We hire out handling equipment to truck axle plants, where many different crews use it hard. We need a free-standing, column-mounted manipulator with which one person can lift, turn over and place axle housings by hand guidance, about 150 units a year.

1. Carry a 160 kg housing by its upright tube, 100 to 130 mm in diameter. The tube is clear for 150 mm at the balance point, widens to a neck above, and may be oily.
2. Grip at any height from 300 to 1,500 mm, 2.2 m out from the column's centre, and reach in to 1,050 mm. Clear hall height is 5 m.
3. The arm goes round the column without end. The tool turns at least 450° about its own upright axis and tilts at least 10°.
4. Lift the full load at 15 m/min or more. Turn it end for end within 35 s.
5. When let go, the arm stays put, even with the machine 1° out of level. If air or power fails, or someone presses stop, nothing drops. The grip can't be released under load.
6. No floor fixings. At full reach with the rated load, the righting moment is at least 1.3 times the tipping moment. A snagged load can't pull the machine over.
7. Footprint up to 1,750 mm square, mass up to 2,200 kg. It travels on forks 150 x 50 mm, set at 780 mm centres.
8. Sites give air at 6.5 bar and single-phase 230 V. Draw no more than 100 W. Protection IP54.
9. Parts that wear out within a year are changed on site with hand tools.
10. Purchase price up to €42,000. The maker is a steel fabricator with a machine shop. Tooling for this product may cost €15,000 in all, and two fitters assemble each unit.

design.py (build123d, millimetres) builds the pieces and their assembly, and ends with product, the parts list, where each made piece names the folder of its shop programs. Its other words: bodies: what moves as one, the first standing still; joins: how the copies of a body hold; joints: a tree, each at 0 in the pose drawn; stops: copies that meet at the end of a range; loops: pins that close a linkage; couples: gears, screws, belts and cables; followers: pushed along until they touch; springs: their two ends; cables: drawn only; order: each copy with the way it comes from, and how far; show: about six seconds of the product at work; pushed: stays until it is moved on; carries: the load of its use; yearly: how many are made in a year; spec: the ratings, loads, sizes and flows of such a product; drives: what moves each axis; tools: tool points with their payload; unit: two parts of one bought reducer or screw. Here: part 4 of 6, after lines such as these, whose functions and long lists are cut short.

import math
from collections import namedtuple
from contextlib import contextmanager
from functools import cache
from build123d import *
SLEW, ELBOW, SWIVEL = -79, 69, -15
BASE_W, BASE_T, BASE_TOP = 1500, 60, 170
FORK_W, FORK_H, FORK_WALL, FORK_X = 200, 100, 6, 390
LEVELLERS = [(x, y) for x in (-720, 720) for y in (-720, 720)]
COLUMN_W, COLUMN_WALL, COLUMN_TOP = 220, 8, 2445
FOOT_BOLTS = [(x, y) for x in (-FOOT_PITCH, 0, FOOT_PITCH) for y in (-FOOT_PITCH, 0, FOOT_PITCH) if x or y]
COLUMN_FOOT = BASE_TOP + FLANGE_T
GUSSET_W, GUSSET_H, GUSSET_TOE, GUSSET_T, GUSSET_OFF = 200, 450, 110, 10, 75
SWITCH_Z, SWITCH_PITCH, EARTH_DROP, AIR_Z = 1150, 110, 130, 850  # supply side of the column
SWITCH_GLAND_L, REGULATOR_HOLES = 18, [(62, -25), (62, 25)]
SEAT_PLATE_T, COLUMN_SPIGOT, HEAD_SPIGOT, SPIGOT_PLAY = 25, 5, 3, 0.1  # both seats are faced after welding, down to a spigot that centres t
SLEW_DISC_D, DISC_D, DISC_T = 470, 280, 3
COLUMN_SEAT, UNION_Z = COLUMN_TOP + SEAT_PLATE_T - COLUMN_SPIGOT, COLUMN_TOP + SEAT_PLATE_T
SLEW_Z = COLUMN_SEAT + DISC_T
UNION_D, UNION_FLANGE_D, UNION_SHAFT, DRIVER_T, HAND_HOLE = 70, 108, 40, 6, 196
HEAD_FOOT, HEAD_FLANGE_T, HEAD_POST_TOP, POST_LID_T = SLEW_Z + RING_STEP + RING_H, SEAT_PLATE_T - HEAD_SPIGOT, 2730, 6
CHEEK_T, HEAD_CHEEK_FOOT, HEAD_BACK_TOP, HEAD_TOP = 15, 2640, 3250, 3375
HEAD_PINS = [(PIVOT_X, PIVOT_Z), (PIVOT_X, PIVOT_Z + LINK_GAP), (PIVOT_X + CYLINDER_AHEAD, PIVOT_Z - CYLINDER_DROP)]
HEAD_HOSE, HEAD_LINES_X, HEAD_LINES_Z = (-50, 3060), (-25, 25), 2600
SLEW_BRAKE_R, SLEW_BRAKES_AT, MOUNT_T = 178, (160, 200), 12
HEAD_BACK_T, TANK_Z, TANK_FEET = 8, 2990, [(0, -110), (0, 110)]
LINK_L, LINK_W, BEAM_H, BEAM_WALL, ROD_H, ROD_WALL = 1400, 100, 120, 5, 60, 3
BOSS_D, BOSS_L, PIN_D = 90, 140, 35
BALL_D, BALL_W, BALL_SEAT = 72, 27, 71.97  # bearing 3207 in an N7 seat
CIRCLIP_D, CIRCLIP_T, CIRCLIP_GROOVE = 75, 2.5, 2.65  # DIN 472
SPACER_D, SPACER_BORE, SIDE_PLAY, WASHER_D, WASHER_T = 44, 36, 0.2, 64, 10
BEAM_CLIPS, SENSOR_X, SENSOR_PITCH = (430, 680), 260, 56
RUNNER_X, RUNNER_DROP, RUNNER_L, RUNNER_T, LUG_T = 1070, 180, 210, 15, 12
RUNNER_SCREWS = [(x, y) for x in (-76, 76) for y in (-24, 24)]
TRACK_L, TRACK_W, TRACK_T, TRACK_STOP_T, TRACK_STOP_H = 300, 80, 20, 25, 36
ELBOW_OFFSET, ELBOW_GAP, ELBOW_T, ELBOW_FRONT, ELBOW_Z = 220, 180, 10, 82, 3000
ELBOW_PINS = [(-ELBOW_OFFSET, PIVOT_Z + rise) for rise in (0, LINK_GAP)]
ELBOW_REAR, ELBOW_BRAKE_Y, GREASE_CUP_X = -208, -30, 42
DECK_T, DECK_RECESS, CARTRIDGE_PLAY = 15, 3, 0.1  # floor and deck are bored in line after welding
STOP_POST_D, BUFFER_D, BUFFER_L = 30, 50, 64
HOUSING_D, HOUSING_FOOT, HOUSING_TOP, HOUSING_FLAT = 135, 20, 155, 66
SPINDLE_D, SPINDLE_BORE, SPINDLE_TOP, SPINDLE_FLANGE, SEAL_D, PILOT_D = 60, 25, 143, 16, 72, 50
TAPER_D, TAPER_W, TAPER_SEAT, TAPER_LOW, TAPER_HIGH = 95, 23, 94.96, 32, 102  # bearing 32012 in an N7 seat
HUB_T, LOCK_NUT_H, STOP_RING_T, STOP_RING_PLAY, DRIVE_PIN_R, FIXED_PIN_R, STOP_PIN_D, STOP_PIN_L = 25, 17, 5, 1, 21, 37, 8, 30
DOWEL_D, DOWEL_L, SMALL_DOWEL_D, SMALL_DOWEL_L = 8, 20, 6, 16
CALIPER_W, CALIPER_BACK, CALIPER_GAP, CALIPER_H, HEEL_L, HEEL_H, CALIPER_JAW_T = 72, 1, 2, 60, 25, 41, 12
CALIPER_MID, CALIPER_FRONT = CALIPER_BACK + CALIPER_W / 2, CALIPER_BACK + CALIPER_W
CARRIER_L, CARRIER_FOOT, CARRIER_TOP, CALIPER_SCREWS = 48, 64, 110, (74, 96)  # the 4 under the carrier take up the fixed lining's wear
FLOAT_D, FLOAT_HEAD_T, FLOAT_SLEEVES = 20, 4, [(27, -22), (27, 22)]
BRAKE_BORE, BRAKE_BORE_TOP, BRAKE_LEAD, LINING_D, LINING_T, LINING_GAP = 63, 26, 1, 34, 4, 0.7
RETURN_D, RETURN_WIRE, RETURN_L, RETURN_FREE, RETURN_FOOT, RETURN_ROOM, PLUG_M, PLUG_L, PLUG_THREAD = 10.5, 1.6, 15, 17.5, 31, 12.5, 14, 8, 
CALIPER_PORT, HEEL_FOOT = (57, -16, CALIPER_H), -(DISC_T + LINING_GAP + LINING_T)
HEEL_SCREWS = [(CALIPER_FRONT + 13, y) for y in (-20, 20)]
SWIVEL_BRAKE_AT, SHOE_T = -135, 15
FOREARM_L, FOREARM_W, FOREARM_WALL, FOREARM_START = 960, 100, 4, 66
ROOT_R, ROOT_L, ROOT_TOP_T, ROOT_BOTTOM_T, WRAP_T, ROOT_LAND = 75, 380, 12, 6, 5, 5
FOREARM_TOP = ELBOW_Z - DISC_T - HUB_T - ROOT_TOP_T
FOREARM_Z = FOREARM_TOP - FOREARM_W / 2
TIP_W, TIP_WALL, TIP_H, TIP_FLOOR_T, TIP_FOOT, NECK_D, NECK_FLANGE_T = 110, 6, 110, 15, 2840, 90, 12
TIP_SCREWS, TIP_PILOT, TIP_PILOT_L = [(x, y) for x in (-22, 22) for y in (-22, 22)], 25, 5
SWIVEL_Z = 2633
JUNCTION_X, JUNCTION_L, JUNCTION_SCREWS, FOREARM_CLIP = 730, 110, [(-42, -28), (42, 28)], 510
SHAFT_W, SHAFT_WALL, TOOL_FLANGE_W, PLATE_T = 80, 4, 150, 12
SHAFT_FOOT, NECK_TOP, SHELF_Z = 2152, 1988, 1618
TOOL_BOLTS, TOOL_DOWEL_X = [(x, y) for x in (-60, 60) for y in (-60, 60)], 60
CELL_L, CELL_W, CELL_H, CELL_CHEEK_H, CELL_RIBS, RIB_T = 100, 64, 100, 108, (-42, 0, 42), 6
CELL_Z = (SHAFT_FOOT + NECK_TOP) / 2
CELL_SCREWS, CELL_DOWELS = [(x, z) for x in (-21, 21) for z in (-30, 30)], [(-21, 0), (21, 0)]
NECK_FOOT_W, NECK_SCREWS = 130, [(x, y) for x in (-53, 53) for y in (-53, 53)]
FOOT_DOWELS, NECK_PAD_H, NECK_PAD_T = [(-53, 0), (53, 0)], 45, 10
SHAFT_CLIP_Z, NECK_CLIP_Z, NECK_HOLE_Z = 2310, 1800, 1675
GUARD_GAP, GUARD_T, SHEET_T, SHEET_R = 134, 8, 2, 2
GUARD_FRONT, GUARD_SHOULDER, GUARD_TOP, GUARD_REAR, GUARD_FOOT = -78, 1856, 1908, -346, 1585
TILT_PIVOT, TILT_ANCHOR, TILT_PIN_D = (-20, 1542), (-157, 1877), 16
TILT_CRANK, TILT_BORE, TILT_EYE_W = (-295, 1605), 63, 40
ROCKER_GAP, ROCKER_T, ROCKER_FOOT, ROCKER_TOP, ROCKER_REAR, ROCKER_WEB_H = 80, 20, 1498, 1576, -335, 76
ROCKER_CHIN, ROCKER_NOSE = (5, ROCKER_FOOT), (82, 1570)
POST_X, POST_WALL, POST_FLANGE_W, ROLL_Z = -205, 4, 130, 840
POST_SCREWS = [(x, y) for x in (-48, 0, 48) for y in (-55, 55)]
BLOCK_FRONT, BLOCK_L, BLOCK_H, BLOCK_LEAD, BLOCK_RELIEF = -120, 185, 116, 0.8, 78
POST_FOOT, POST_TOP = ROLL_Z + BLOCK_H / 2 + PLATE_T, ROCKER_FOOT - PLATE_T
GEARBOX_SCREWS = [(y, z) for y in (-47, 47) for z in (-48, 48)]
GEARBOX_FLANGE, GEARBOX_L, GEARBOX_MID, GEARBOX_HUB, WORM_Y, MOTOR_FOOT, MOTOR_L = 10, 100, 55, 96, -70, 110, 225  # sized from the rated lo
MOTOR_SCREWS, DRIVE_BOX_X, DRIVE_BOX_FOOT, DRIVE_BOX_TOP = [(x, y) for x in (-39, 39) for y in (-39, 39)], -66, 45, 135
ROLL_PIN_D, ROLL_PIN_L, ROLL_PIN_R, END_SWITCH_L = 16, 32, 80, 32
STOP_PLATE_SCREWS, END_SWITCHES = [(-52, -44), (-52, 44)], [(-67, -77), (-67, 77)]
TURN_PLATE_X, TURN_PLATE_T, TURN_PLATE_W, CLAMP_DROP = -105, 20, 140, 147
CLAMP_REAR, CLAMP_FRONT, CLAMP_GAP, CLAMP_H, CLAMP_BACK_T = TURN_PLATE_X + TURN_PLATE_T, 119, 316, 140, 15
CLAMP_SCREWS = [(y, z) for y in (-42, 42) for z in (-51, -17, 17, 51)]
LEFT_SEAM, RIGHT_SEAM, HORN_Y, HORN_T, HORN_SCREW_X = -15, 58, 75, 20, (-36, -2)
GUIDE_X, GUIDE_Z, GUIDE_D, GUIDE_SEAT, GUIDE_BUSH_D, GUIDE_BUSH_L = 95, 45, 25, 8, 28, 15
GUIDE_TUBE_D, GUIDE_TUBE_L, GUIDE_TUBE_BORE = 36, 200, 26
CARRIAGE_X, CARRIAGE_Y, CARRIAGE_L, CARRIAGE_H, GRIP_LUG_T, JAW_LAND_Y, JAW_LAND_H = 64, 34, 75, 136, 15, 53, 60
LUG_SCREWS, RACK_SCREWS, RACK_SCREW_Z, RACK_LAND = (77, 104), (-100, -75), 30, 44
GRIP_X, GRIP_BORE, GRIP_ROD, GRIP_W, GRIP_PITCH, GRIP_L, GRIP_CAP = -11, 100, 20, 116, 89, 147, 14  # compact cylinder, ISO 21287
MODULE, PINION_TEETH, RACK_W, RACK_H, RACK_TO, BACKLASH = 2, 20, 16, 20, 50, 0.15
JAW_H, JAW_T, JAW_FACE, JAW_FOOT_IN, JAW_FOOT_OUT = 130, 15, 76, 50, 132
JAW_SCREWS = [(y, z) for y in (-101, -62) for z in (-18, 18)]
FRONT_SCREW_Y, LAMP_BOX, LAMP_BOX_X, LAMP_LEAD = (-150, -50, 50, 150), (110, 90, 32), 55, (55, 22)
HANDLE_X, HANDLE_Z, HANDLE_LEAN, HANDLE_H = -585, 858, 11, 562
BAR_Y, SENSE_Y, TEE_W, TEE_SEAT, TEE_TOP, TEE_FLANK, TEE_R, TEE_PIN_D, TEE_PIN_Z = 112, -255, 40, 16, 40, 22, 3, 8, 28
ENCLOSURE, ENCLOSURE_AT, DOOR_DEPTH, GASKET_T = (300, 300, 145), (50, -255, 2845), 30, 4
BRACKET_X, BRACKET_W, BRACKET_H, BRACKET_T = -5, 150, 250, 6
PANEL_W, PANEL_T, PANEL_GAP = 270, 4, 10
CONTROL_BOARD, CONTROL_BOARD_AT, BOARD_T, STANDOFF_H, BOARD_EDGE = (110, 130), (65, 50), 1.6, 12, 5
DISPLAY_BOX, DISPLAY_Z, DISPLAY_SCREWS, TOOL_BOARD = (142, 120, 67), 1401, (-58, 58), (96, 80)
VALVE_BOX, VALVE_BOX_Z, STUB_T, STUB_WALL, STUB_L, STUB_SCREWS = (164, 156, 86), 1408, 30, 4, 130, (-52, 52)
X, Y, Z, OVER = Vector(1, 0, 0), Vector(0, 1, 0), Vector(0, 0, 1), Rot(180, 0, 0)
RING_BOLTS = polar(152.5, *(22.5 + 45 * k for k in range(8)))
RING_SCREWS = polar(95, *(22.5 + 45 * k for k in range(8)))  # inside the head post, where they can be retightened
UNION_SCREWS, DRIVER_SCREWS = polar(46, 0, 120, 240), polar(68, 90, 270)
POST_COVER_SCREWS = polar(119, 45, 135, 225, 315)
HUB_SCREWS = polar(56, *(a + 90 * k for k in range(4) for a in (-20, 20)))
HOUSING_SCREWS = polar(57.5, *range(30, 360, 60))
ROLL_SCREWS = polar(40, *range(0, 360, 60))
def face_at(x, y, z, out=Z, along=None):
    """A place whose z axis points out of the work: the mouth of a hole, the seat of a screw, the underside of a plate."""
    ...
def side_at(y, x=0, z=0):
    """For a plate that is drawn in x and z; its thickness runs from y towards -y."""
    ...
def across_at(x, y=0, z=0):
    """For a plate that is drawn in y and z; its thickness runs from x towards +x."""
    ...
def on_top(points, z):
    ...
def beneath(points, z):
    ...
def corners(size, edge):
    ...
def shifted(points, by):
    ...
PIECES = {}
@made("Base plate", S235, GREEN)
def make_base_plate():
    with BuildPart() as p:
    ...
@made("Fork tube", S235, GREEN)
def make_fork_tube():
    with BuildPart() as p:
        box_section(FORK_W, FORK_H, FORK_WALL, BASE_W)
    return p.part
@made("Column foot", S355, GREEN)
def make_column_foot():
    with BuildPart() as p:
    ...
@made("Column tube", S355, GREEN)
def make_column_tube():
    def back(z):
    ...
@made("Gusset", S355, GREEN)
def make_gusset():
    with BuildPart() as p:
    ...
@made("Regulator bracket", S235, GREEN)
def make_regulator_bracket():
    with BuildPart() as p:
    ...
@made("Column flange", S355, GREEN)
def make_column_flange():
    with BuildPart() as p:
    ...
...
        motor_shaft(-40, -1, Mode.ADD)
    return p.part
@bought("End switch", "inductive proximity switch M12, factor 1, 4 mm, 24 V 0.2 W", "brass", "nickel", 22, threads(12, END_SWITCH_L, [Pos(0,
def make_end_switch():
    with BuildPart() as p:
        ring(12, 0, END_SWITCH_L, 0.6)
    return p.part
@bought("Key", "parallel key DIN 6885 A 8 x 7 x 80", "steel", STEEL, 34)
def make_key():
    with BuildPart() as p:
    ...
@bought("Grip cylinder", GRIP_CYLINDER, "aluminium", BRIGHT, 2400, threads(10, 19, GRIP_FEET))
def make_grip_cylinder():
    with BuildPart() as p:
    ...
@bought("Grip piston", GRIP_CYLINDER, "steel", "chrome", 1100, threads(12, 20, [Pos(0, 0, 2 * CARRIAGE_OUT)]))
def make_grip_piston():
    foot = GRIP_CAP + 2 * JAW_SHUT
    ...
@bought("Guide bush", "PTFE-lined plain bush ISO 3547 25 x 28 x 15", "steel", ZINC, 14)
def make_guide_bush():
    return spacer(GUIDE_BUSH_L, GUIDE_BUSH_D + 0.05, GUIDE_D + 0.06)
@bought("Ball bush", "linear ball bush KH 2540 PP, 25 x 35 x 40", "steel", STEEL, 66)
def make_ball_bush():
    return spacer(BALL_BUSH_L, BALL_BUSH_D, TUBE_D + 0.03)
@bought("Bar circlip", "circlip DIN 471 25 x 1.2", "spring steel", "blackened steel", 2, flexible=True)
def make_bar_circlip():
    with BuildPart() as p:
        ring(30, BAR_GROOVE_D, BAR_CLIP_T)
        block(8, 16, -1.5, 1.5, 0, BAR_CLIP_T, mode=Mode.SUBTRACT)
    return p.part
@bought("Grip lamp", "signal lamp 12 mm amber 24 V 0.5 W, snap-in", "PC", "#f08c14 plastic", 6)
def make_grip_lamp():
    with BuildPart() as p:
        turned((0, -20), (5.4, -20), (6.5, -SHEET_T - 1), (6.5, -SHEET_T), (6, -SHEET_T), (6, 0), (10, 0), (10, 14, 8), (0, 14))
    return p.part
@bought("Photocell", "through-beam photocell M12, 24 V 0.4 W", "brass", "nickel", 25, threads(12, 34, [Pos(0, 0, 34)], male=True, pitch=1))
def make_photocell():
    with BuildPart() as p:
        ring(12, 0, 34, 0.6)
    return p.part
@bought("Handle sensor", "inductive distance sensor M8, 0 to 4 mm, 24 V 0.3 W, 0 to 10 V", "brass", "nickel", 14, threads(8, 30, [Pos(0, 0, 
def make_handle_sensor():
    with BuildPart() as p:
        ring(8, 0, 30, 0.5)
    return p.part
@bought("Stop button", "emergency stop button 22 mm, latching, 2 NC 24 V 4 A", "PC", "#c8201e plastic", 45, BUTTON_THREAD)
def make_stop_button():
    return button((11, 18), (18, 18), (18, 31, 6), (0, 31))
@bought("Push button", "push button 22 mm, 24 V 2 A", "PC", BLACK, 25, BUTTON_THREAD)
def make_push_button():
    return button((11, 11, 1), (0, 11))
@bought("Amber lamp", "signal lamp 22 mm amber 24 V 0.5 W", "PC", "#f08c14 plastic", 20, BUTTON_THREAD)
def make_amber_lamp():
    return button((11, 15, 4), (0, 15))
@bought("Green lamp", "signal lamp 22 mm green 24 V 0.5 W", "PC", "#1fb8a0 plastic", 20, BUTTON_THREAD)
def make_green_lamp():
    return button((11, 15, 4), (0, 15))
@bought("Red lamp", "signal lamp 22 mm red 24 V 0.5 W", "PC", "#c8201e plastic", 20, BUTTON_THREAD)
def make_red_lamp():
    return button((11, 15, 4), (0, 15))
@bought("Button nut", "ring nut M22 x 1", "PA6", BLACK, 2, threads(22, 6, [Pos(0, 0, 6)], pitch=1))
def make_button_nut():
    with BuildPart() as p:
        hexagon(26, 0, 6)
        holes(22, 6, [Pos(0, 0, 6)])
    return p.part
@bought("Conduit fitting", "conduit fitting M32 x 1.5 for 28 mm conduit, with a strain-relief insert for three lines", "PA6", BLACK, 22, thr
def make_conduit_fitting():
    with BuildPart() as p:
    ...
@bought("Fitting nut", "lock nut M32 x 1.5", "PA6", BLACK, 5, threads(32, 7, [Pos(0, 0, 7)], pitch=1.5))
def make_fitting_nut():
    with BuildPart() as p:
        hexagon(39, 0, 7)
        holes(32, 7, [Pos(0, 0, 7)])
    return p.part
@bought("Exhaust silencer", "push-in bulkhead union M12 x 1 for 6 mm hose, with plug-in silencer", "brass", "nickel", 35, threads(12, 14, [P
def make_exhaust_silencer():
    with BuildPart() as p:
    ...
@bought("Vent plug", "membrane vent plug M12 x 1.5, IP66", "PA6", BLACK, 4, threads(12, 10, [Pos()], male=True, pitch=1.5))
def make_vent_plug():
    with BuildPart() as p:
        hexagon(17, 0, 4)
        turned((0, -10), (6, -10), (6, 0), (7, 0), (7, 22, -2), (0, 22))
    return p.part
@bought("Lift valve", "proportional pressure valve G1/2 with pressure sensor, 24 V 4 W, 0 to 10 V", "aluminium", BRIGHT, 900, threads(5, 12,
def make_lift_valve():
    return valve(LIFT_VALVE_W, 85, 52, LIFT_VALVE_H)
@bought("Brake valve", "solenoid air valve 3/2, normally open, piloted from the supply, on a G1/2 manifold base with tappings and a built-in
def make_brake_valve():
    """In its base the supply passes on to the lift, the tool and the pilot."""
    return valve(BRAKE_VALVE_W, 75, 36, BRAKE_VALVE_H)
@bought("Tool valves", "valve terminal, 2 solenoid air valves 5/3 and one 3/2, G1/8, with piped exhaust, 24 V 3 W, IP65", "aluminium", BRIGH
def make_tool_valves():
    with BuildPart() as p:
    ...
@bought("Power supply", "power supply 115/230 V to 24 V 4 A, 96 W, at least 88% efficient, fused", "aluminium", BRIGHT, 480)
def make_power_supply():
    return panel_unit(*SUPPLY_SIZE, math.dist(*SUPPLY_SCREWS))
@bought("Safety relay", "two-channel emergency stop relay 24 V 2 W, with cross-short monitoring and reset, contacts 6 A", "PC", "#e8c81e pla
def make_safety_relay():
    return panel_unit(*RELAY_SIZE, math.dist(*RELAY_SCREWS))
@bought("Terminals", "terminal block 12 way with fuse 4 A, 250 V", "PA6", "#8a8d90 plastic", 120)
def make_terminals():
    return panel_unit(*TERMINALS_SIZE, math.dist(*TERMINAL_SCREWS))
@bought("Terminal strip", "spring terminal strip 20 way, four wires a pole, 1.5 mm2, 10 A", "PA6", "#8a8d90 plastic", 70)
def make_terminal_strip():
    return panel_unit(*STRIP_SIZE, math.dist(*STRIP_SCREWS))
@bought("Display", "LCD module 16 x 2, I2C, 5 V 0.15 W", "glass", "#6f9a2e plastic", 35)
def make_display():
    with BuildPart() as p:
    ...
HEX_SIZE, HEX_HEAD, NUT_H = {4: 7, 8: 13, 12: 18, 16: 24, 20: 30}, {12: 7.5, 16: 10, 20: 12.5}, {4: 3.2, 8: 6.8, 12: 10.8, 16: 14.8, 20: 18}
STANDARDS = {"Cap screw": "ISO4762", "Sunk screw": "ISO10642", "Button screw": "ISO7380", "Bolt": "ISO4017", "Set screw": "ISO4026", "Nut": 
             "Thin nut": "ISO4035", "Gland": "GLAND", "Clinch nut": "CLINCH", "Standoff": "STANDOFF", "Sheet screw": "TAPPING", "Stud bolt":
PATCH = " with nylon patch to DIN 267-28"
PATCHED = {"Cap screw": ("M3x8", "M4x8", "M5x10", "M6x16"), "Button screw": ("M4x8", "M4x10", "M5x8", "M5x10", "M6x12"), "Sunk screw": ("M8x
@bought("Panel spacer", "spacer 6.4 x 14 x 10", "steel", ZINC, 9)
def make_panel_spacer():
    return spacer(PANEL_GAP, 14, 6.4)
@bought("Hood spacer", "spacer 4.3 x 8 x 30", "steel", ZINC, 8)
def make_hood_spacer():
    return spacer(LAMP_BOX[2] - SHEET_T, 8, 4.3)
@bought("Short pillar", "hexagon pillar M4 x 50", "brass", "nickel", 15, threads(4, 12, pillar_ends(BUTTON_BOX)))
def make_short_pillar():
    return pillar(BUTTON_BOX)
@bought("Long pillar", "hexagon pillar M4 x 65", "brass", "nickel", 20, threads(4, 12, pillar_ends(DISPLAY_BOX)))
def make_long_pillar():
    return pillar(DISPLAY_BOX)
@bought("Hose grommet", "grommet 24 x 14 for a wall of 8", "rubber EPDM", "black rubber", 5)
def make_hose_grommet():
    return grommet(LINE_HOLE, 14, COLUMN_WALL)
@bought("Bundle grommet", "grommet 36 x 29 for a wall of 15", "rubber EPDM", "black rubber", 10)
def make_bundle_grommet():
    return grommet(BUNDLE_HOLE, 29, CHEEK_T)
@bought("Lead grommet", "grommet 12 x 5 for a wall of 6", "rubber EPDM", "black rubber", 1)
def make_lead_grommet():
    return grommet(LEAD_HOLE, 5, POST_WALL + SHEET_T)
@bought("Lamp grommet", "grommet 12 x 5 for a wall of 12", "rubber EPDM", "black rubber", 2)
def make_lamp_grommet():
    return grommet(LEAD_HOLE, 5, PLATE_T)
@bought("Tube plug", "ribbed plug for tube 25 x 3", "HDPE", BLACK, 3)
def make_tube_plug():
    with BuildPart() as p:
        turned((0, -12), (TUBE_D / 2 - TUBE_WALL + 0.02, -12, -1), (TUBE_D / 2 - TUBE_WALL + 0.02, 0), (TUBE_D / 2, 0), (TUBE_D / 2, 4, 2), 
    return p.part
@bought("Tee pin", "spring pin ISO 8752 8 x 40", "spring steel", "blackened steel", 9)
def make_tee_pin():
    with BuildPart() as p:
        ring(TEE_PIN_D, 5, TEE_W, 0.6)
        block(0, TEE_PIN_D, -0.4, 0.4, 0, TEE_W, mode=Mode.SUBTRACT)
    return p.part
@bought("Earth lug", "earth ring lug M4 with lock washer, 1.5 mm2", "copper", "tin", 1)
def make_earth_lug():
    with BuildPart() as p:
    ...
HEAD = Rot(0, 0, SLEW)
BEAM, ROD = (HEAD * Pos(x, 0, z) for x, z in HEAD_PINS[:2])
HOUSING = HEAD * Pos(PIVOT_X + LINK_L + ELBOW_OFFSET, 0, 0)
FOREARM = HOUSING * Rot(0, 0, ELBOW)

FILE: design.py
TIP = FOREARM * Pos(FOREARM_L, 0, 0)
TOOL = TIP * Rot(0, 0, SWIVEL)
ROLL = TOOL * Pos(0, 0, ROLL_Z)
CLAMP = ROLL * Pos(0, 0, -CLAMP_DROP)
HANDLE = TOOL * Pos(HANDLE_X, 0, HANDLE_Z) * Rot(0, HANDLE_LEAN, 0)

# The other screws in shafts and moving links go in with medium thread locker
PLACES, BODIES, JOINS, ORDER = {}, {}, [], [[]]


class Link:
    """A body with a frame to measure in."""

    def __init__(self, body, frame=Location()):
        self.body, self.frame = body, frame
        BODIES.setdefault(body, [])

    def __mul__(self, place):
        return Link(self.body, self.frame * place)

    def point(self, x=0, y=0, z=0):
        return list((self.frame * Pos(x, y, z)).position)

    def way(self, vector):
        return [round(v, 9) for v in (self.frame * Pos(vector)).position - self.frame.position]

    def place(self, piece, places):
        kind, _, size = piece.rpartition(" ")
        if piece not in PIECES:
            PIECES[piece] = {"bought": f"{STANDARDS[kind]} {size}" + (PATCH if size in PATCHED.get(kind, ()) else "")}
        known = PLACES.setdefault(piece, [])
        names = [f"{piece}-{len(known) + k + 1}" for k in range(len(places))]
        known += [self.frame * place for place in places]
        BODIES[self.body] += names
        return names

    def put(self, piece, place=Location(), way=Z, travel=60, **joins):
        """One copy, in a step of its own. weld=other, press=other and so on name what holds it."""
        return self.put_all(piece, [place], way, travel, **joins)[0]

    def put_all(self, piece, places, way=None, travel=60, before=None, **joins):
        """Copies that come from this way, or else each along its own z; before(place) is the move that brings one there, reversed."""
        names, steps = self.place(piece, places), {}
        for name, place in zip(names, places):
            last = self.way(way) if way is not None else (self * place).way(Z)
            if before:
                ORDER[-1].append({"put": [name], "path": [[v * travel for v in last], self.way(before(place))]})
            else:
                steps.setdefault(tuple(last), []).append(name)
            for kind, others in joins.items():
                JOINS.extend([name, other, kind] for other in ([others] if isinstance(others, str) else others))
        ORDER[-1] += [{"put": copies, "from": list(key), "travel": travel} for key, copies in steps.items()]
        return names

    def screws(self, piece, seats, before=None):
        return self.put_all(piece, seats, travel=float(piece.rpartition("x")[2]) + 3, before=before)

    def also(self, piece, place=Location()):
        """Another part of the unit that was put in the last step."""
        ORDER[-1][-1]["put"] = ORDER[-1][-1]["put"] + (names := self.place(piece, [place]))
        return names[0]

    @contextmanager
    def aside(self, group, way=Z, travel=100):
        """What is put inside is built on the bench, and then comes as one."""
        ORDER.append([])
        yield
        steps = ORDER.pop()
        ORDER[-1] += [{"group": group, "steps": steps}, {"put": ["@" + group], "from": self.way(way), "travel": travel}]


def flipped(seat, depth):
    """The seat on the far side of a wall."""
    return seat * Pos(0, 0, -depth) * OVER


def sideways(place):
    """From beside the tube that the flange sits on."""
    return Y * math.copysign(250, place.position.Y)


def radially(place):
    return Vector(place.position.X, place.position.Y).normalized() * 250


def through_lid(place):
    return Z * 150


def fit_glands(link, seats):
    link.put_all("Gland M16", seats, travel=12)
    link.put_all("Thin nut M16x1.5", [flipped(seat, SHEET_T) for seat in seats], travel=8, before=through_lid)


def fit_pillars(link, piece, points):
    link.put_all(piece, on_top(points, SHEET_T), travel=70)
    link.screws("Button screw M4x10", beneath(points, 0))


def fit_conduit(link, seat):
    link.put_all("Conduit fitting", [seat], travel=15)
    link.put_all("Fitting nut", [flipped(seat, SHEET_T)], travel=11, before=through_lid)


def fit_clips(link, seats):
    link.put_all("Conduit clip", seats, travel=20)
    link.screws("Button screw M4x10", [seat * Pos(0, 0, 4) for seat in seats])


def fit_pin(link, piece, width, washer_name, thickness, screw):
    """A pin along y through the link's origin, with a washer screwed to each end."""
    ends = [face_at(0, s * width / 2, 0, Y * s) for s in (-1, 1)]
    link.put(piece, side_at(width / 2), Y, width + 10)
    link.put_all(washer_name, ends, travel=10)
    link.screws(screw, [end * Pos(0, 0, thickness) for end in ends])


def fit_ball_bearing(outer, inner, seat, boss, sunk=0):
    """Into a seat whose mouth is at that place, so far under the surface."""
    outer.put_all("Circlip", [seat * Pos(0, 0, -BALL_W - CIRCLIP_T)], travel=sunk + BALL_W + 8, snap=boss)
    outer.put_all("Ball bearing outer", [seat * Pos(0, 0, -BALL_W)], travel=sunk + BALL_W + 5, press=boss)
    inner.also("Ball bearing inner", seat * Pos(0, 0, -BALL_W))


def fit_link(link, root_body, tube_name, eye_name):
    """A welded link of the parallelogram: MIG fillets all round."""
    tube = link.put(tube_name, across_at(LINK_START))
    ends = {root_body: Location(), "elbow housing": Pos(LINK_L, 0, 0) * Rot(0, 0, 180)}
    bosses = {}
    for body, end in ends.items():
        eyes = [(link * end).put(eye_name, face_at(0, s * LINK_W / 2, 0, Y * s, X), Y * s, 20, weld=tube) for s in (-1, 1)]
        bosses[body] = (link * end).put("Link boss", side_at(BOSS_L / 2), Y, BOSS_L + 10, weld=eyes)
    return tube, [(link * end, Link(body, link.frame * end), bosses[body]) for body, end in ends.items()]


def fit_link_bearings(ends):
    for link, pin, boss in ends:
        fit_ball_bearing(link, pin, side_at(-BOSS_L / 2), boss)
        pin.put("Bearing spacer", side_at(BOSS_L / 2 - BALL_W), Y, BOSS_L)
        fit_ball_bearing(link, pin, face_at(0, BOSS_L / 2, 0, Y), boss)


def weld_boss(link, piece, gap, cheek, side, way):
    """On the inner face of the cheek at this side; it comes in between the cheeks from that way."""
    link.put_all(piece, [face_at(0, side * gap / 2, 0, -Y * side)], travel=10, before=lambda place: way * 200, weld=cheek)


def fit_dowels(link, mouths, holder, piece="Dowel", length=DOWEL_L):
    link.put_all(piece, [mouth * Pos(0, 0, -length / 2) for mouth in mouths], travel=length, press=holder)


def fit_dowel_pair(link, mouths, holder):
    """A round dowel and a diamond pin, in two holes that lie along x."""
    for piece, mouth in zip(("Dowel", "Diamond pin"), mouths):
        fit_dowels(link, [mouth], holder, piece)


def fit_cartridge(fixed, turning):
    """Two taper bearings back to back on the spindle, set by the lock nut and packed with grease."""
    housing = fixed.put("Bearing housing")
    for place, way in ((Pos(0, 0, TAPER_LOW), -Z), (Pos(0, 0, TAPER_HIGH + TAPER_W) * OVER, Z)):
        fixed.put("Taper bearing cup", place, way, 70, press=housing)
        turning.also("Taper bearing cone", place)
    fixed.put("Spindle seal", Pos(0, 0, HOUSING_FOOT + 1), -Z, 20, press=housing)
    spindle = turning.put("Spindle", way=-Z, travel=SPINDLE_TOP)
    turning.put("Lock nut", Pos(0, 0, TAPER_HIGH + TAPER_W), Z, 40)
    return spindle


Brake, BRAKES = namedtuple("Brake", "link carrier sleeve body piston spring upper_lining lower_lining disc"), {}


def fit_brake(link, name, screw, disc):
    """A floating air caliper; the back of its carrier lies at the link's origin."""
    caliper = Link(name + " caliper", link.frame)
    middle, slider = caliper * Pos(CALIPER_MID, 0, 0), Link(name, link.frame * Pos(CALIPER_MID, 0, 0))
    with link.aside(name + " unit", X, 90):
        body = caliper.put("Caliper body")
        with slider.aside(name + " piston", -Z, 50):
            plunger = slider.put("Brake piston", Pos(0, 0, PISTON_FOOT))
            upper = slider.put("Brake lining", Pos(0, 0, LINING_GAP), -Z, 10, glue=plunger)
            ORDER[-1].append({"put": slider.place("O-ring 58x3", [Pos(0, 0, PISTON_FOOT + PISTON_GROOVE)]), "in_place": "opened"})
        spring = middle.put("Return spring", Pos(0, 0, RETURN_FOOT), Z, 40)
        slider.put("Return screw", Pos(0, 0, BRAKE_BORE_TOP), Z, 50)
        middle.put("Screw plug", Pos(0, 0, CALIPER_H), Z, 12)
        with caliper.aside(name + " jaw", -Z, 20):
            jaw = caliper.put("Caliper jaw", Pos(0, 0, HEEL_FOOT - CALIPER_JAW_T))
            lower = middle.put("Brake lining", Pos(0, 0, HEEL_FOOT), Z, 10, glue=jaw)
        caliper.screws("Cap screw M8x60", on_top(HEEL_SCREWS, HEEL_H))
        caliper.put_all("Air fitting", [Pos(*CALIPER_PORT)], travel=30)
        carrier = link.put("Caliper carrier", travel=20)
        sleeves = caliper.put_all("Float sleeve", on_top(FLOAT_SLEEVES, CALIPER_H), travel=60)
        caliper.screws("Cap screw M10x70", on_top(FLOAT_SLEEVES, CARRIER_TOP + FLOAT_HEAD_T))
    link.screws(screw, [face_at(CARRIER_L, 0, z, X) for z in CALIPER_SCREWS])
    BRAKES[name] = Brake(link, carrier, sleeves[0], body, plunger, spring, upper, lower, disc)


base, head = Link("base"), Link("head", HEAD)
beam, rod, housing = Link("beam", BEAM), Link("levelling rod", ROD), Link("elbow housing", HOUSING)
forearm, tip, shaft = Link("forearm", FOREARM), Link("forearm", TIP), Link("shaft", TOOL)
post, roll, clamp, handle = Link("post", TOOL), Link("clamp", ROLL), Link("clamp", CLAMP), Link("post", HANDLE)
main_switch = base * face_at(0, COLUMN_W / 2, SWITCH_Z, Y, -X)
regulator = base * across_at(-32, COLUMN_W / 2 + REGULATOR_HOLES[0][0], AIR_Z)
tank = head * face_at(-COLUMN_W / 2, 0, TANK_Z, -X, -Y)
enclosure = head * side_at(ENCLOSURE_AT[1], ENCLOSURE_AT[0], ENCLOSURE_AT[2])
panel = enclosure * Pos(0, 0, SHEET_T + PANEL_GAP + PANEL_T)
junction = forearm * side_at(-FOREARM_W / 2, JUNCTION_X, FOREARM_Z)
display = post * face_at(POST_X - SHAFT_W / 2, 0, DISPLAY_Z, -X, Z)
valve_box = post * face_at(POST_X + SHAFT_W / 2 + STUB_T, 0, VALVE_BOX_Z, X, Z)
gearbox = post * Pos(BLOCK_FRONT - BLOCK_L, 0, ROLL_Z)
sense = handle * Pos(0, SENSE_Y, 0)


def aimed(start, end):
    """The frame of a cylinder that lies in the x-z plane."""
    way = Vector(end[0] - start[0], 0, end[1] - start[1]).normalized()
    return face_at(start[0], 0, start[1], way, Y.cross(way))


lift_barrel = Link("lift barrel", HEAD * aimed(LIFT_ANCHOR, RUNNER_PIN))
lift_piston = Link("lift piston", lift_barrel.frame * Pos(0, 0, LIFT_NOW))
tilt_barrel = Link("tilt barrel", TOOL * aimed(TILT_ANCHOR, TILT_CRANK))
tilt_piston = Link("tilt piston", tilt_barrel.frame * Pos(0, 0, TILT_NOW))


def fit_base_and_column():
    underside = BASE_TOP - BASE_T
    with base.aside("base"):
        plate = base.put("Base plate", Pos(0, 0, underside))
        base.put_all("Fork tube", [side_at(BASE_W / 2, x, underside - FORK_H / 2) for x in (-FORK_X, FORK_X)], -Z, weld=plate)
        for k, (x, y) in enumerate(LEVELLERS):
            with base.aside(f"leveller {k + 1}", -Z, 60):
                base.put("Leveller", Pos(x, y, 0) * Rot(0, 0, 180 * (y < 0)))  # the anchor hole lies outside the plate
                base.put("Nut M20", Pos(x, y, underside - NUT_H[20]), Z, 70)
    with base.aside("column"):
        foot = base.put("Column foot", Pos(0, 0, BASE_TOP))
        tube = base.put("Column tube", Pos(0, 0, COLUMN_FOOT), weld=foot)
        for angle in range(0, 360, 90):
            (base * Rot(0, 0, angle)).put_all("Gusset", [side_at(y + GUSSET_T / 2, COLUMN_W / 2, COLUMN_FOOT) for y in (-GUSSET_OFF, GUSSET_OFF)], X + Z, weld=[foot, tube])
        base.put("Column flange", Pos(0, 0, COLUMN_TOP), weld=tube)
        base.put("Regulator bracket", across_at(-40, COLUMN_W / 2, AIR_Z), Y, weld=tube)
    base.put_all("Washer M20", on_top(FOOT_BOLTS, COLUMN_FOOT))
    base.screws("Bolt M20x60", on_top(FOOT_BOLTS, COLUMN_FOOT + 3))
    base.put_all("Hose grommet", [face_at(0, COLUMN_W / 2, AIR_Z, Y)], travel=15, snap=tube)
    main_switch.put("Main switch", travel=SWITCH_GLAND_L + 10)
    main_switch.screws("Cap screw M6x16", on_top([(0, s * SWITCH_PITCH / 2) for s in (-1, 1)], 6))
    main_switch.put("Earth lug", Pos(0, -EARTH_DROP, 0), travel=10)
    main_switch.screws("Cap screw M4x8", [Pos(0, -EARTH_DROP, 1)])
    regulator.put("Filter regulator")
    regulator.screws("Cap screw M6x75", on_top([(0, y) for _, y in REGULATOR_HOLES], 64))
    base.put("Slew disc", Pos(0, 0, COLUMN_SEAT), Z, 20)
    base.put("Slew ring outer", Pos(0, 0, SLEW_Z), Z, 20)
    head.also("Slew ring inner", Pos(0, 0, SLEW_Z))
    base.screws("Bolt M16x60", beneath(RING_BOLTS, COLUMN_TOP), radially)
    base.put("Slip ring stator", Pos(0, 0, UNION_Z), Z, 230)
    head.also("Slip ring rotor", Pos(0, 0, UNION_Z))
    base.put_all("Cap screw M6x25", on_top(UNION_SCREWS, UNION_Z + 8), travel=60)


def fit_head():
    with head.aside("head", Z, 120):
        flange = head.put("Head flange", Pos(0, 0, HEAD_FOOT - HEAD_SPIGOT))
        tube = head.put("Head post", Pos(0, 0, HEAD_FOOT + HEAD_FLANGE_T), weld=flange)
        lid = head.put("Post lid", Pos(0, 0, HEAD_POST_TOP), weld=tube)
        back = head.put("Head back", across_at(-COLUMN_W / 2, 0, HEAD_POST_TOP + POST_LID_T), weld=lid)
        right = head.put("Head cheek", side_at(-COLUMN_W / 2, 0, HEAD_CHEEK_FOOT), -Y, weld=[tube, back])
        left = head.put("Head cheek", side_at(HEAD_W / 2, 0, HEAD_CHEEK_FOOT), Y, weld=[tube, back])
        for (x, z), piece in zip(HEAD_PINS, ("Head spacer", "Head spacer", "Cylinder spacer")):
            for side, cheek in ((-1, right), (1, left)):
                weld_boss(head * Pos(x, 0, z), piece, COLUMN_W, cheek, side, X)
        for angle in SLEW_BRAKES_AT:
            (head * Rot(0, 0, angle)).put("Brake mount", across_at(SLEW_BRAKE_R - MOUNT_T, 0, SLEW_Z), X, weld=flange)
        head.put("Enclosure bracket", face_at(BRACKET_X, *ENCLOSURE_AT[1:], Y, X), -Y, weld=right)
        head.put_all("Hose grommet", [face_at(x, -COLUMN_W / 2, HEAD_LINES_Z, -Y) for x in HEAD_LINES_X], travel=15, snap=tube)
        head.put_all("Bundle grommet", [side_at(-HEAD_W / 2, *HEAD_HOSE)], travel=22, snap=right)
    flange, lid = HEAD_FOOT + HEAD_FLANGE_T, HEAD_POST_TOP + POST_LID_T
    head.put_all("Cap screw M12x50", on_top(RING_SCREWS, flange), travel=300)
    head.put("Union driver", Pos(0, 0, flange), Z, 860)
    head.put_all("Cap screw M6x16", on_top(DRIVER_SCREWS, flange + DRIVER_T), travel=860)
    head.put_all("Post cover", [Pos(0, 0, lid)], travel=60, before=lambda place: X * 400)
    head.screws("Button screw M5x8", on_top(POST_COVER_SCREWS, lid + SHEET_T))
    tank.put("Brake tank")
    tank.screws("Button screw M6x12", on_top(TANK_FEET, TANK_FOOT_T))
    for name, angle in zip(("slew brake", "second slew brake"), SLEW_BRAKES_AT):
        fit_brake(head * Rot(0, 0, angle) * Pos(SLEW_BRAKE_R, 0, SLEW_Z), name, "Cap screw M10x60", "Slew disc-1")


def fit_parallelogram():
    with beam.aside("beam", X, 200):
        tube, ends = fit_link(beam, "head", "Beam tube", "Beam eye")
        under = beam * Pos(RUNNER_X, 0, -BEAM_H / 2 - TRACK_T)
        track = under.put("Track", way=-Z, weld=tube)
        under.put("Track stop", across_at(TRACK_END - TRACK_STOP_T - 8), -Z, weld=track)
        fit_link_bearings(ends)
        with under.aside("runner", -Z):
            sole = under.put("Runner sole", Pos(0, 0, -RUNNER_T))
            under.put_all("Runner lug", [face_at(0, y, -RUNNER_T - LUG_H, Y, Z) for y in (-RUNNER_W / 2, RUNNER_GAP / 2)], -Z, weld=sole)
        under.put_all("Washer M12", beneath(RUNNER_SCREWS, -RUNNER_T))
        under.screws("Cap screw M12x35", beneath(RUNNER_SCREWS, -RUNNER_T - 2.5))
        with under.aside("runner screw", X, 70):
            under.put("Bolt M16x70", face_at(RUNNER_L / 2 + 70, 0, -16, X))
            under.put("Nut M16", face_at(TRACK_END - 8, 0, -16, X), -X)
        side = beam * side_at(-LINK_W / 2)
        side.put("Angle sensor", Pos(SENSOR_X, 0, 0))
        side.screws("Button screw M5x10", on_top([(SENSOR_X + s * SENSOR_PITCH / 2, 0) for s in (-1, 1)], 4))
        fit_clips(side, on_top([(x, 0) for x in BEAM_CLIPS], 0))
    with rod.aside("levelling rod", X, 200):
        fit_link_bearings(fit_link(rod, "head", "Rod tube", "Rod eye")[1])
    for x, z in HEAD_PINS[:2]:
        fit_pin(head * Pos(x, 0, z), "Head pin", HEAD_W, "Pin washer", WASHER_T, "Sunk screw M12x30")
    with lift_barrel.aside("lift cylinder", Z + X, 300):
        lift_barrel.put("Lift cylinder")
        lift_piston.also("Lift piston")
        lift_barrel.put_all("Blocking valve", [LIFT_PORT], travel=110)
        lift_barrel.put_all("Relief valve", [RELIEF_PORT], travel=110)
    anchor = head * Pos(LIFT_ANCHOR[0], 0, LIFT_ANCHOR[1])
    fit_pin(anchor, "Head pin", HEAD_W, "Pin washer", WASHER_T, "Sunk screw M12x30")
    fit_pin(beam * Pos(RUNNER_X, 0, -RUNNER_DROP), "Runner pin", RUNNER_W, "Shaft washer", 8, "Sunk screw M10x25")


def fit_elbow():
    """The housing is welded from outside, so that no bead lies in the cartridge's way."""
    (stop_x, stop_y), = ELBOW_STOP
    buffer = housing * Pos(stop_x, stop_y, ELBOW_FLOOR - BUFFER_L)
    with housing.aside("elbow housing", X, 200):
        floor = housing.put("Elbow floor", Pos(0, 0, ELBOW_FLOOR))
        buffer.put("Stop post", way=-Z, travel=30, weld=floor)
        walls = housing.put_all("Elbow wall", [across_at(x, 0, ELBOW_Z) for x in (-ELBOW_FRONT, ELBOW_FRONT - ELBOW_T)], Z, weld=floor)
        deck = housing.put("Elbow deck", Pos(0, 0, ELBOW_DECK), weld=walls)
        for side, y in ((-1, -ELBOW_GAP / 2), (1, ELBOW_W / 2)):
            cheek = housing.put("Elbow cheek", side_at(y, 0, ELBOW_FLOOR), Y * side, weld=[floor, deck, *walls])
            for x, z in ELBOW_PINS:
                weld_boss(housing * Pos(x, 0, z), "Elbow spacer", ELBOW_GAP, cheek, side, -X)
        with housing.aside("elbow cartridge", -Z, 160):
            fit_cartridge(housing * Pos(0, 0, ELBOW_Z), Link("forearm", FOREARM * Pos(0, 0, ELBOW_Z)))
        housing.screws("Cap screw M10x30", on_top(HOUSING_SCREWS, ELBOW_DECK + DECK_T))
        housing.put_all("Grease cup", [Pos(GREASE_CUP_X, 0, ELBOW_DECK + DECK_T)], travel=15)
        buffer.put("Elbow buffer", way=-Z, travel=BUFFER_L + 5)
        buffer.put_all("Shaft washer", [OVER], travel=10)
        buffer.screws("Sunk screw M10x25", [OVER * Pos(0, 0, 8)])
    for x, z in ELBOW_PINS:
        fit_pin(housing * Pos(x, 0, z), "Elbow pin", ELBOW_W, "Pin washer", WASHER_T, "Sunk screw M12x30")


def fit_forearm():
    forearm.put("Brake disc", Pos(0, 0, ELBOW_Z - DISC_T), -Z)
    with forearm.aside("forearm", -Z):
        tube = forearm.put("Forearm tube", across_at(FOREARM_START, 0, FOREARM_Z))
        wrap = forearm.put("Root wrap", Pos(0, 0, FOREARM_TOP - FOREARM_W), Z, 110, weld=tube)
        top = forearm.put("Root top", Pos(0, 0, FOREARM_TOP), weld=[tube, wrap])
        forearm.put("Root bottom", Pos(0, 0, FOREARM_TOP - FOREARM_W - ROOT_BOTTOM_T), -Z, weld=[tube, wrap])
        forearm.put("Forearm hub", Pos(0, 0, FOREARM_TOP + ROOT_TOP_T), weld=top)
        box = tip.put("Tip tube", Pos(0, 0, TIP_FOOT + TIP_FLOOR_T), X, weld=tube)
        tip.put("Tip floor", Pos(0, 0, TIP_FOOT), -Z, weld=box)
        tip.put("Tip lid", Pos(0, 0, TIP_FOOT + TIP_FLOOR_T + TIP_H), weld=box)
        junction.put("Junction box")
        junction.put_all("Cap screw M4x10", on_top(JUNCTION_SCREWS, 4), travel=70)
        fit_clips(forearm, [side_at(-FOREARM_W / 2, FOREARM_CLIP, FOREARM_Z)])
    forearm.put_all("Cap screw M10x55", beneath(HUB_SCREWS, FOREARM_TOP), travel=170)
    fit_brake(housing * Pos(ELBOW_FRONT, ELBOW_BRAKE_Y, ELBOW_Z), "elbow brake", "Cap screw M10x60", "Brake disc-1")


def fit_swivel():
    fixed, turning, neck = tip * Pos(0, 0, SWIVEL_Z), shaft * Pos(0, 0, SWIVEL_Z), SWIVEL_Z + HOUSING_TOP
    brake = fixed * Rot(0, 0, SWIVEL_BRAKE_AT)
    with tip.aside("swivel", -Z):
        spindle = fit_cartridge(brake, turning)
        turning.put("Stop pin", Pos(DRIVE_PIN_R, 0, SPINDLE_TOP + STOP_RING_T - STOP_PIN_L - 0.3), Z, 40, press=spindle)
        Link("stop ring", fixed.frame).put("Stop ring", Pos(0, 0, SPINDLE_TOP + 0.1), Z, 30)
        with tip.aside("swivel neck", Z, 30):
            cover = tip.put("Swivel neck", Pos(0, 0, neck))
            fixed.put("Stop pin", Pos(FIXED_PIN_R, 0, SPINDLE_TOP + 0.5), -Z, 40, press=cover)
        brake.screws("Cap screw M10x30", on_top(HOUSING_SCREWS, HOUSING_TOP + NECK_FLANGE_T))
    tip.put_all("Cap screw M12x35", on_top(TIP_SCREWS, TIP_FOOT + TIP_FLOOR_T), travel=160)
    turning.put("Brake disc", Pos(0, 0, -DISC_T), -Z)
    with shaft.aside("shaft", -Z):
        tube = shaft.put("Shaft tube", Pos(0, 0, SHAFT_FOOT))
        shaft.put("Shaft hub", Pos(0, 0, SHAFT_TOP), weld=tube)
        flange = shaft.put("Tool flange", Pos(0, 0, SHAFT_FOOT - PLATE_T) * Rot(0, 0, 180), -Z, weld=tube)
        fit_dowels(shaft, beneath([(-TOOL_DOWEL_X, 0)], SHAFT_FOOT - PLATE_T), flange)
        fit_clips(shaft, [face_at(0, SHAFT_W / 2, SHAFT_CLIP_Z, Y, Z)])
    shaft.screws("Cap screw M10x40", beneath(HUB_SCREWS, SHAFT_TOP), radially)
    brake.put("Caliper shoe", across_at(HOUSING_FLAT), X, 20)
    fit_brake(brake * Pos(HOUSING_FLAT + SHOE_T, 0, 0), "swivel brake", "Cap screw M10x75", "Brake disc-2")


def fit_load_cell():
    cell = shaft * Pos(0, 0, CELL_Z)
    with shaft.aside("load cell", -Z):
        cell.put("Load cell")
        for name, half in (("lower", cell), ("upper", cell * OVER)):
            with half.aside(f"{name} cell bracket", -Y, 130):
                flange = half.put("Tool flange", Pos(0, 0, -CELL_REACH - PLATE_T))
                cheek = half.put("Cell cheek", side_at(-CELL_W / 2), weld=flange)
                half.put_all("Cell rib", [face_at(x + RIB_T / 2, -CELL_W / 2 - PLATE_T, -CELL_REACH, -X, -Y) for x in CELL_RIBS], Z - Y, weld=[flange, cheek])
                fit_dowels(half, beneath([(TOOL_DOWEL_X, 0)], -CELL_REACH - PLATE_T), flange)
                fit_dowel_pair(half, [face_at(x, -CELL_W / 2, z, Y, X) for x, z in CELL_DOWELS], cheek)
            half.screws("Cap screw M10x25", [face_at(x, -CELL_W / 2 - PLATE_T, z, -Y) for x, z in CELL_SCREWS])
    shaft.screws("Bolt M12x40", on_top(TOOL_BOLTS, SHAFT_FOOT), sideways)
    shaft.put_all("Nylon nut M12", beneath(TOOL_BOLTS, SHAFT_FOOT - 2 * PLATE_T), travel=20, before=sideways)
    with shaft.aside("neck", -Z):
        tube = shaft.put("Neck tube", Pos(0, 0, NECK_FOOT))
        flange = shaft.put("Tool flange", Pos(0, 0, NECK_TOP) * Rot(0, 0, 180), weld=tube)
        foot = shaft.put("Neck foot", Pos(0, 0, NECK_FOOT - PLATE_T), -Z, weld=tube)
        shaft.put_all("Neck pad", [Rot(0, 0, turn) * side_at(-SHAFT_W / 2, 0, NECK_FOOT) for turn in (0, 180)], weld=[tube, foot])
        fit_dowels(shaft, on_top([(-TOOL_DOWEL_X, 0)], NECK_TOP + PLATE_T), flange)
        fit_clips(shaft, [face_at(0, SHAFT_W / 2, NECK_CLIP_Z, Y, Z)])
    shaft.screws("Bolt M12x40", on_top(TOOL_BOLTS, NECK_TOP + 2 * PLATE_T), sideways)
    shaft.put_all("Nylon nut M12", beneath(TOOL_BOLTS, NECK_TOP), travel=20, before=sideways)


def fit_tilt_head():
    with shaft.aside("guard", -Z):
        front = shaft.put("Guard front", across_at(GUARD_FRONT - GUARD_T, 0, SHELF_Z))
        sides = [shaft.put("Guard side", side_at(y, 0, SHELF_Z), way, weld=front) for y, way in ((-GUARD_GAP / 2, -Y), (GUARD_W / 2, Y))]
        shelf = shaft.put("Shelf", Pos(0, 0, SHELF_Z), X + Z, weld=[front, *sides])
        fit_dowel_pair(shaft, on_top(FOOT_DOWELS, SHELF_Z + PLATE_T), shelf)
    shaft.screws("Cap screw M10x25", on_top(NECK_SCREWS, NECK_FOOT), sideways)
    with post.aside("post", -Z, 420):
        with post.aside("rocker"):
            rear = post.put("Rocker web", across_at(ROCKER_REAR, 0, ROCKER_FOOT))
            slope = Vector(ROCKER_NOSE[0] - ROCKER_CHIN[0], 0, ROCKER_NOSE[1] - ROCKER_CHIN[1]).normalized()
            right = post.put("Rocker right", side_at(-ROCKER_GAP / 2, 0, ROCKER_FOOT), -Y, weld=rear)
            nose = post.put("Rocker web", face_at(ROCKER_CHIN[0], 0, ROCKER_CHIN[1], slope.cross(Y), -Y) * Pos(0, 26, 0), Y, weld=right)
            left = post.put("Rocker left", side_at(ROCKER_GAP / 2 + ROCKER_T, 0, ROCKER_FOOT), Y, weld=[rear, nose])
            for side, plate in ((-1, right), (1, left)):
                post.put_all("Tilt bush", [face_at(TILT_PIVOT[0], side * (ROCKER_GAP / 2 + ROCKER_T), TILT_PIVOT[1], Y * side)], travel=30, press=plate)
        with post.aside("post tube", -Z):
            tube = post.put("Post tube", Pos(POST_X, 0, POST_FOOT))
            post.put("Post flange", Pos(POST_X, 0, POST_TOP), weld=tube)
            post.put("Post flange", Pos(POST_X, 0, POST_FOOT - PLATE_T), -Z, weld=tube)
            post.put("Box stub", Pos(POST_X + (SHAFT_W + STUB_T) / 2, 0, VALVE_BOX_Z - STUB_L / 2), X, weld=tube)
        post.put_all("Washer M8", on_top(shifted(POST_SCREWS, (POST_X, 0)), ROCKER_TOP), travel=10)
        post.screws("Cap screw M8x100", on_top(shifted(POST_SCREWS, (POST_X, 0)), ROCKER_TOP + 1.6))
        post.put_all("Nut M8", beneath(shifted(POST_SCREWS, (POST_X, 0)), POST_TOP), travel=15, before=sideways)
        tilt_barrel.put("Tilt cylinder", way=-Z, travel=100)
        tilt_piston.also("Tilt piston")
        post.put("Crank pin", side_at(ROCKER_W / 2, *TILT_CRANK), Y, ROCKER_W + 5, press=[right, left])
    anchor = shaft * Pos(TILT_ANCHOR[0], 0, TILT_ANCHOR[1])
    anchor.put_all("Tilt spacer", [face_at(0, s * (TILT_EYE_W + SIDE_PLAY) / 2, 0, Y * s) for s in (-1, 1)], Z, 120)
    for pin in (anchor, shaft * Pos(TILT_PIVOT[0], 0, TILT_PIVOT[1])):
        fit_pin(pin, "Tilt pin", GUARD_W, "Tilt washer", 6, "Sunk screw M8x20")
    shaft.put("Guard cover", Pos(0, 0, GUARD_TOP), Z - 0.3 * X, 330)
    shaft.screws("Button screw M4x10", COVER_SCREWS)

def fit_roll_drive():
    fixed, axis = Link("post", ROLL), roll * across_at(TURN_PLATE_X)
    with post.aside("roll block", -Z):
        body = fixed.put("Roll block", Pos(BLOCK_FRONT, 0, 0))
        fit_dowel_pair(fixed, on_top(shifted(FOOT_DOWELS, (POST_X, 0)), BLOCK_H / 2), body)
        fit_ball_bearing(fixed, roll, across_at(BLOCK_FRONT), body)
        axis.put("Bearing spacer", Pos(0, 0, ROLL_SEAT - BOSS_L + BALL_W), -Z, BLOCK_L)
        fit_ball_bearing(fixed, roll, face_at(BLOCK_FRONT - BOSS_L, 0, 0, -X), body, BLOCK_L - BOSS_L)
        stops = fixed * across_at(BLOCK_FRONT)
        stops.put("Stop plate", travel=10)
        stops.screws("Sunk screw M8x30", on_top(STOP_PLATE_SCREWS, PLATE_T))
        stops.put_all("End switch", on_top(END_SWITCHES, PLATE_T + 1 - END_SWITCH_L), travel=END_SWITCH_L + 5)
        stops.put_all("Thin nut M12x1", beneath(END_SWITCHES, 0), travel=25)
        spindle = axis.put("Roll shaft", travel=300)
        axis.put("Roll collar", Pos(0, 0, ROLL_STEP), -Z, 160)
        axis.put("Key", face_at(KEY_FLOOR, 0, KEY_AT, X, Z), X, 10, press=spindle)
        gearbox.put("Gearbox case", way=-X, travel=120)
        axis.also("Gearbox wheel", Pos(0, 0, ROLL_HUB))
        rotor = Link("roll rotor", gearbox.frame * WORM_AT)
        rotor.also("Gearbox worm")
        gearbox.screws("Cap screw M8x120", [face_at(-GEARBOX_L, y, z, -X) for y, z in GEARBOX_SCREWS])
        end = face_at(0, 0, ROLL_HUB - GEARBOX_HUB / 2, -Z)
        axis.put_all("Shaft washer", [end], travel=10)
        axis.screws("Sunk screw M10x20", [end * Pos(0, 0, 8)])
        rotor.put("Motor rotor", Pos(0, 0, MOTOR_FOOT), Z, 45)
        (gearbox * WORM_AT).also("Roll motor", Pos(0, 0, MOTOR_FOOT))
        (gearbox * WORM_AT).screws("Cap screw M6x16", on_top(MOTOR_SCREWS, MOTOR_FOOT + 8))
    post.screws("Cap screw M8x30", on_top(shifted(POST_SCREWS, (POST_X, 0)), POST_FOOT), sideways)


JAWS = {"right": Link("right jaw", CLAMP), "left": Link("left jaw", CLAMP * OVER)}
grip = JAWS["right"] * face_at(GRIP_X, -CARRIAGE_OUT, 0, Y, X)


def fit_carriage(jaw, name):
    body, tube = jaw.put("Carriage"), jaw * TUBE_SEAT * Pos(0, 0, GRIP_LUG_T) * OVER
    with tube.aside(name + " guide tube", -Z, GUIDE_TUBE_L):
        barrel = tube.put("Guide tube", press=body)
        tube.put_all("Guide bush", [end * Pos(0, 0, -GUIDE_BUSH_L) for end in (OVER, Pos(0, 0, GUIDE_TUBE_L))], travel=20, press=barrel)
    jaw.put_all("Guide bush", [BUSH_SEAT * Pos(0, 0, -GUIDE_BUSH_L)], travel=20, press=body)
    jaw.put("Rack", across_at(CARRIAGE_X - RACK_W), -X, 10)
    jaw.screws("Sunk screw M6x25", [face_at(CARRIAGE_X - RACK_W, y, RACK_SCREW_Z, -X) for y in RACK_SCREWS])
    jaw.put("Carriage lug", side_at(-CARRIAGE_OUT), -Y, 20)
    jaw.screws("Sunk screw M10x35", [side_at(-CARRIAGE_OUT - GRIP_LUG_T, x) for x in LUG_SCREWS])


def fit_jaw(jaw, name):
    jaw.put("Shutter", across_at(JAW_LAND), X, 20)
    with jaw.aside(name + " jaw", X):
        foot = jaw.put("Jaw foot", across_at(JAW_LAND + SHEET_T))
        finger = jaw.put("Jaw finger", side_at(-JAW_FACE), X, weld=foot)
        jaw.put("Jaw rib", Pos(JAW_ROOT, -JAW_FACE - JAW_T, -5), X - Y, weld=[foot, finger])
    jaw.screws("Cap screw M8x30", [face_at(JAW_ROOT, y, z, X) for y, z in JAW_SCREWS[:2]])
    jaw.screws("Sunk screw M8x30", [face_at(JAW_ROOT, y, z, X) for y, z in JAW_SCREWS[2:]])
    for turn in (0, 180):
        seat = jaw * Pos(AXLE_X, -JAW_FACE, 0) * Rot(0, turn, 0)
        with seat.aside(f"{name} pad {turn}", Y, 10):
            pad = seat.put("Jaw pad")
            seat.put_all("Pad facing", [PAD_FACE], travel=10, glue=pad)
    jaw.screws("Cap screw M6x30", [side_at(-JAW_FACE - JAW_T, x, z) for x, z in PAD_SCREWS])


CLAMP_ENDS = {name: clamp * face_at(0, side * CLAMP_GAP / 2, 0, Y * side, X) for name, side in (("left", 1), ("right", -1))}


def fit_jaw_works():
    lug = -CARRIAGE_OUT - GRIP_LUG_T
    for (name, jaw), way in zip(JAWS.items(), (Z, -Y)):
        with jaw.aside(name + " carriage", way, GUIDE_TUBE_L):
            fit_carriage(jaw, name)
    clamp.put("Bridge", Pos(BRIDGE_SCREWS[0][0], 0, 0) * Rot(0, 0, 90), Z, CLAMP_H + 10)
    pinion = Link("pinion", CLAMP * across_at(CARRIAGE_X - RACK_W))
    stub = pinion.put("Pinion", way=-Z, travel=40)
    pinion.put_all("Clip 12", [Pos(0, 0, PINION_CLIP)], -X, 20, before=lambda place: Z * 60, snap=stub)
    clamp.put_all("Guide rod", [side_at(GUIDE_L / 2, GUIDE_X, z) for z in (-GUIDE_Z, GUIDE_Z)], Y, GUIDE_L)
    grip.put("Grip cylinder", way=-X, travel=120)
    Link("left jaw", grip.frame).also("Grip piston")
    JAWS["right"].screws("Sunk screw M10x30", [side_at(lug, x, z) for x, z in GRIP_SCREWS])
    JAWS["left"].screws("Sunk screw M12x30", [side_at(lug, GRIP_X)])
    for name, end in CLAMP_ENDS.items():
        with end.aside(name + " end plate", Z, 20):
            fit_dowels(end, END_DOWELS, end.put(f"End plate {name}"), "Small dowel", SMALL_DOWEL_L)


def fit_clamp():
    with clamp.aside("clamp", X):
        lower = clamp.put("Clamp plate", Pos(0, 0, -CLAMP_H / 2) * OVER)
        back = clamp.put("Clamp back", across_at(CLAMP_REAR))
        for name, end in CLAMP_ENDS.items():
            end.put(f"Clamp side {name}", travel=20)
            end.screws("Sunk screw M6x25", SIDE_SCREWS)
        with clamp.aside("jaw works", Z, CLAMP_H + 20):
            fit_jaw_works()
        clamp.screws("Button screw M6x25", beneath(BOX_SCREWS, -CLAMP_OUT))
        with clamp.aside("clamp lid", Z, 20):
            clamp.put("Clamp plate", Pos(0, 0, CLAMP_H / 2))
            clamp.put_all("Horn", [side_at(y + HORN_T / 2, 0, CLAMP_OUT) for y in (-HORN_Y, HORN_Y)], Z)
            clamp.screws("Sunk screw M8x25", beneath(HORN_SCREWS, CLAMP_H / 2))
        clamp.screws("Button screw M6x25", on_top(BOX_SCREWS, CLAMP_OUT))
        clamp.put_all("Bundle grommet", [face_at(CLAMP_REAR, CLAMP_HOSE_Y, 0, -X)], travel=22, snap=back)
        clamp.put_all("Lamp grommet", beneath([LAMP_LEAD], -CLAMP_OUT), travel=20, snap=lower)
        with roll.aside("turn plate", -X):
            plate = roll.put("Turn plate", across_at(TURN_PLATE_X))
            roll.put("Roll pin", across_at(CLAMP_REAR - ROLL_PIN_L, 0, -ROLL_PIN_R), -X, 30, press=plate)
        clamp.screws("Sunk screw M10x35", [face_at(TURN_PLATE_X, y, z, -X) for y, z in CLAMP_SCREWS])
        clamp.put("Clamp front", across_at(CLAMP_FRONT), X, 10)
        clamp.screws("Button screw M4x10", [face_at(CLAMP_FRONT + SHEET_T, y, z, X) for y, z in FRONT_SCREWS])
        hood = clamp * face_at(LAMP_BOX_X, 0, -CLAMP_OUT - LAMP_BOX[2], Z, -Y)
        hood.put_all("Hood spacer", on_top([(y, 0) for _, y in LAMP_BOX_SCREWS], SHEET_T), -Z, 20)
        lid = hood.put("Lamp hood", way=-Z)
        hood.screws("Cap screw M4x40", beneath([(y, 0) for _, y in LAMP_BOX_SCREWS], 0))
        hood.put_all("Grip lamp", [face_at(0, -LAMP_BOX[1] / 2, 16, -Y)], travel=24, snap=lid)
        for name, jaw in JAWS.items():
            fit_jaw(jaw, name)
    roll.screws("Sunk screw M10x30", [face_at(CLAMP_REAR, y, z, X) for y, z in ROLL_SCREWS])


def fit_board(link, piece, size):
    """On standoffs that stand on the link's x-y plane."""
    link.put(piece, Pos(0, 0, STANDOFF_H), travel=20)
    link.screws("Cap screw M3x8", on_top(corners(size, BOARD_EDGE), STANDOFF_H + BOARD_T))
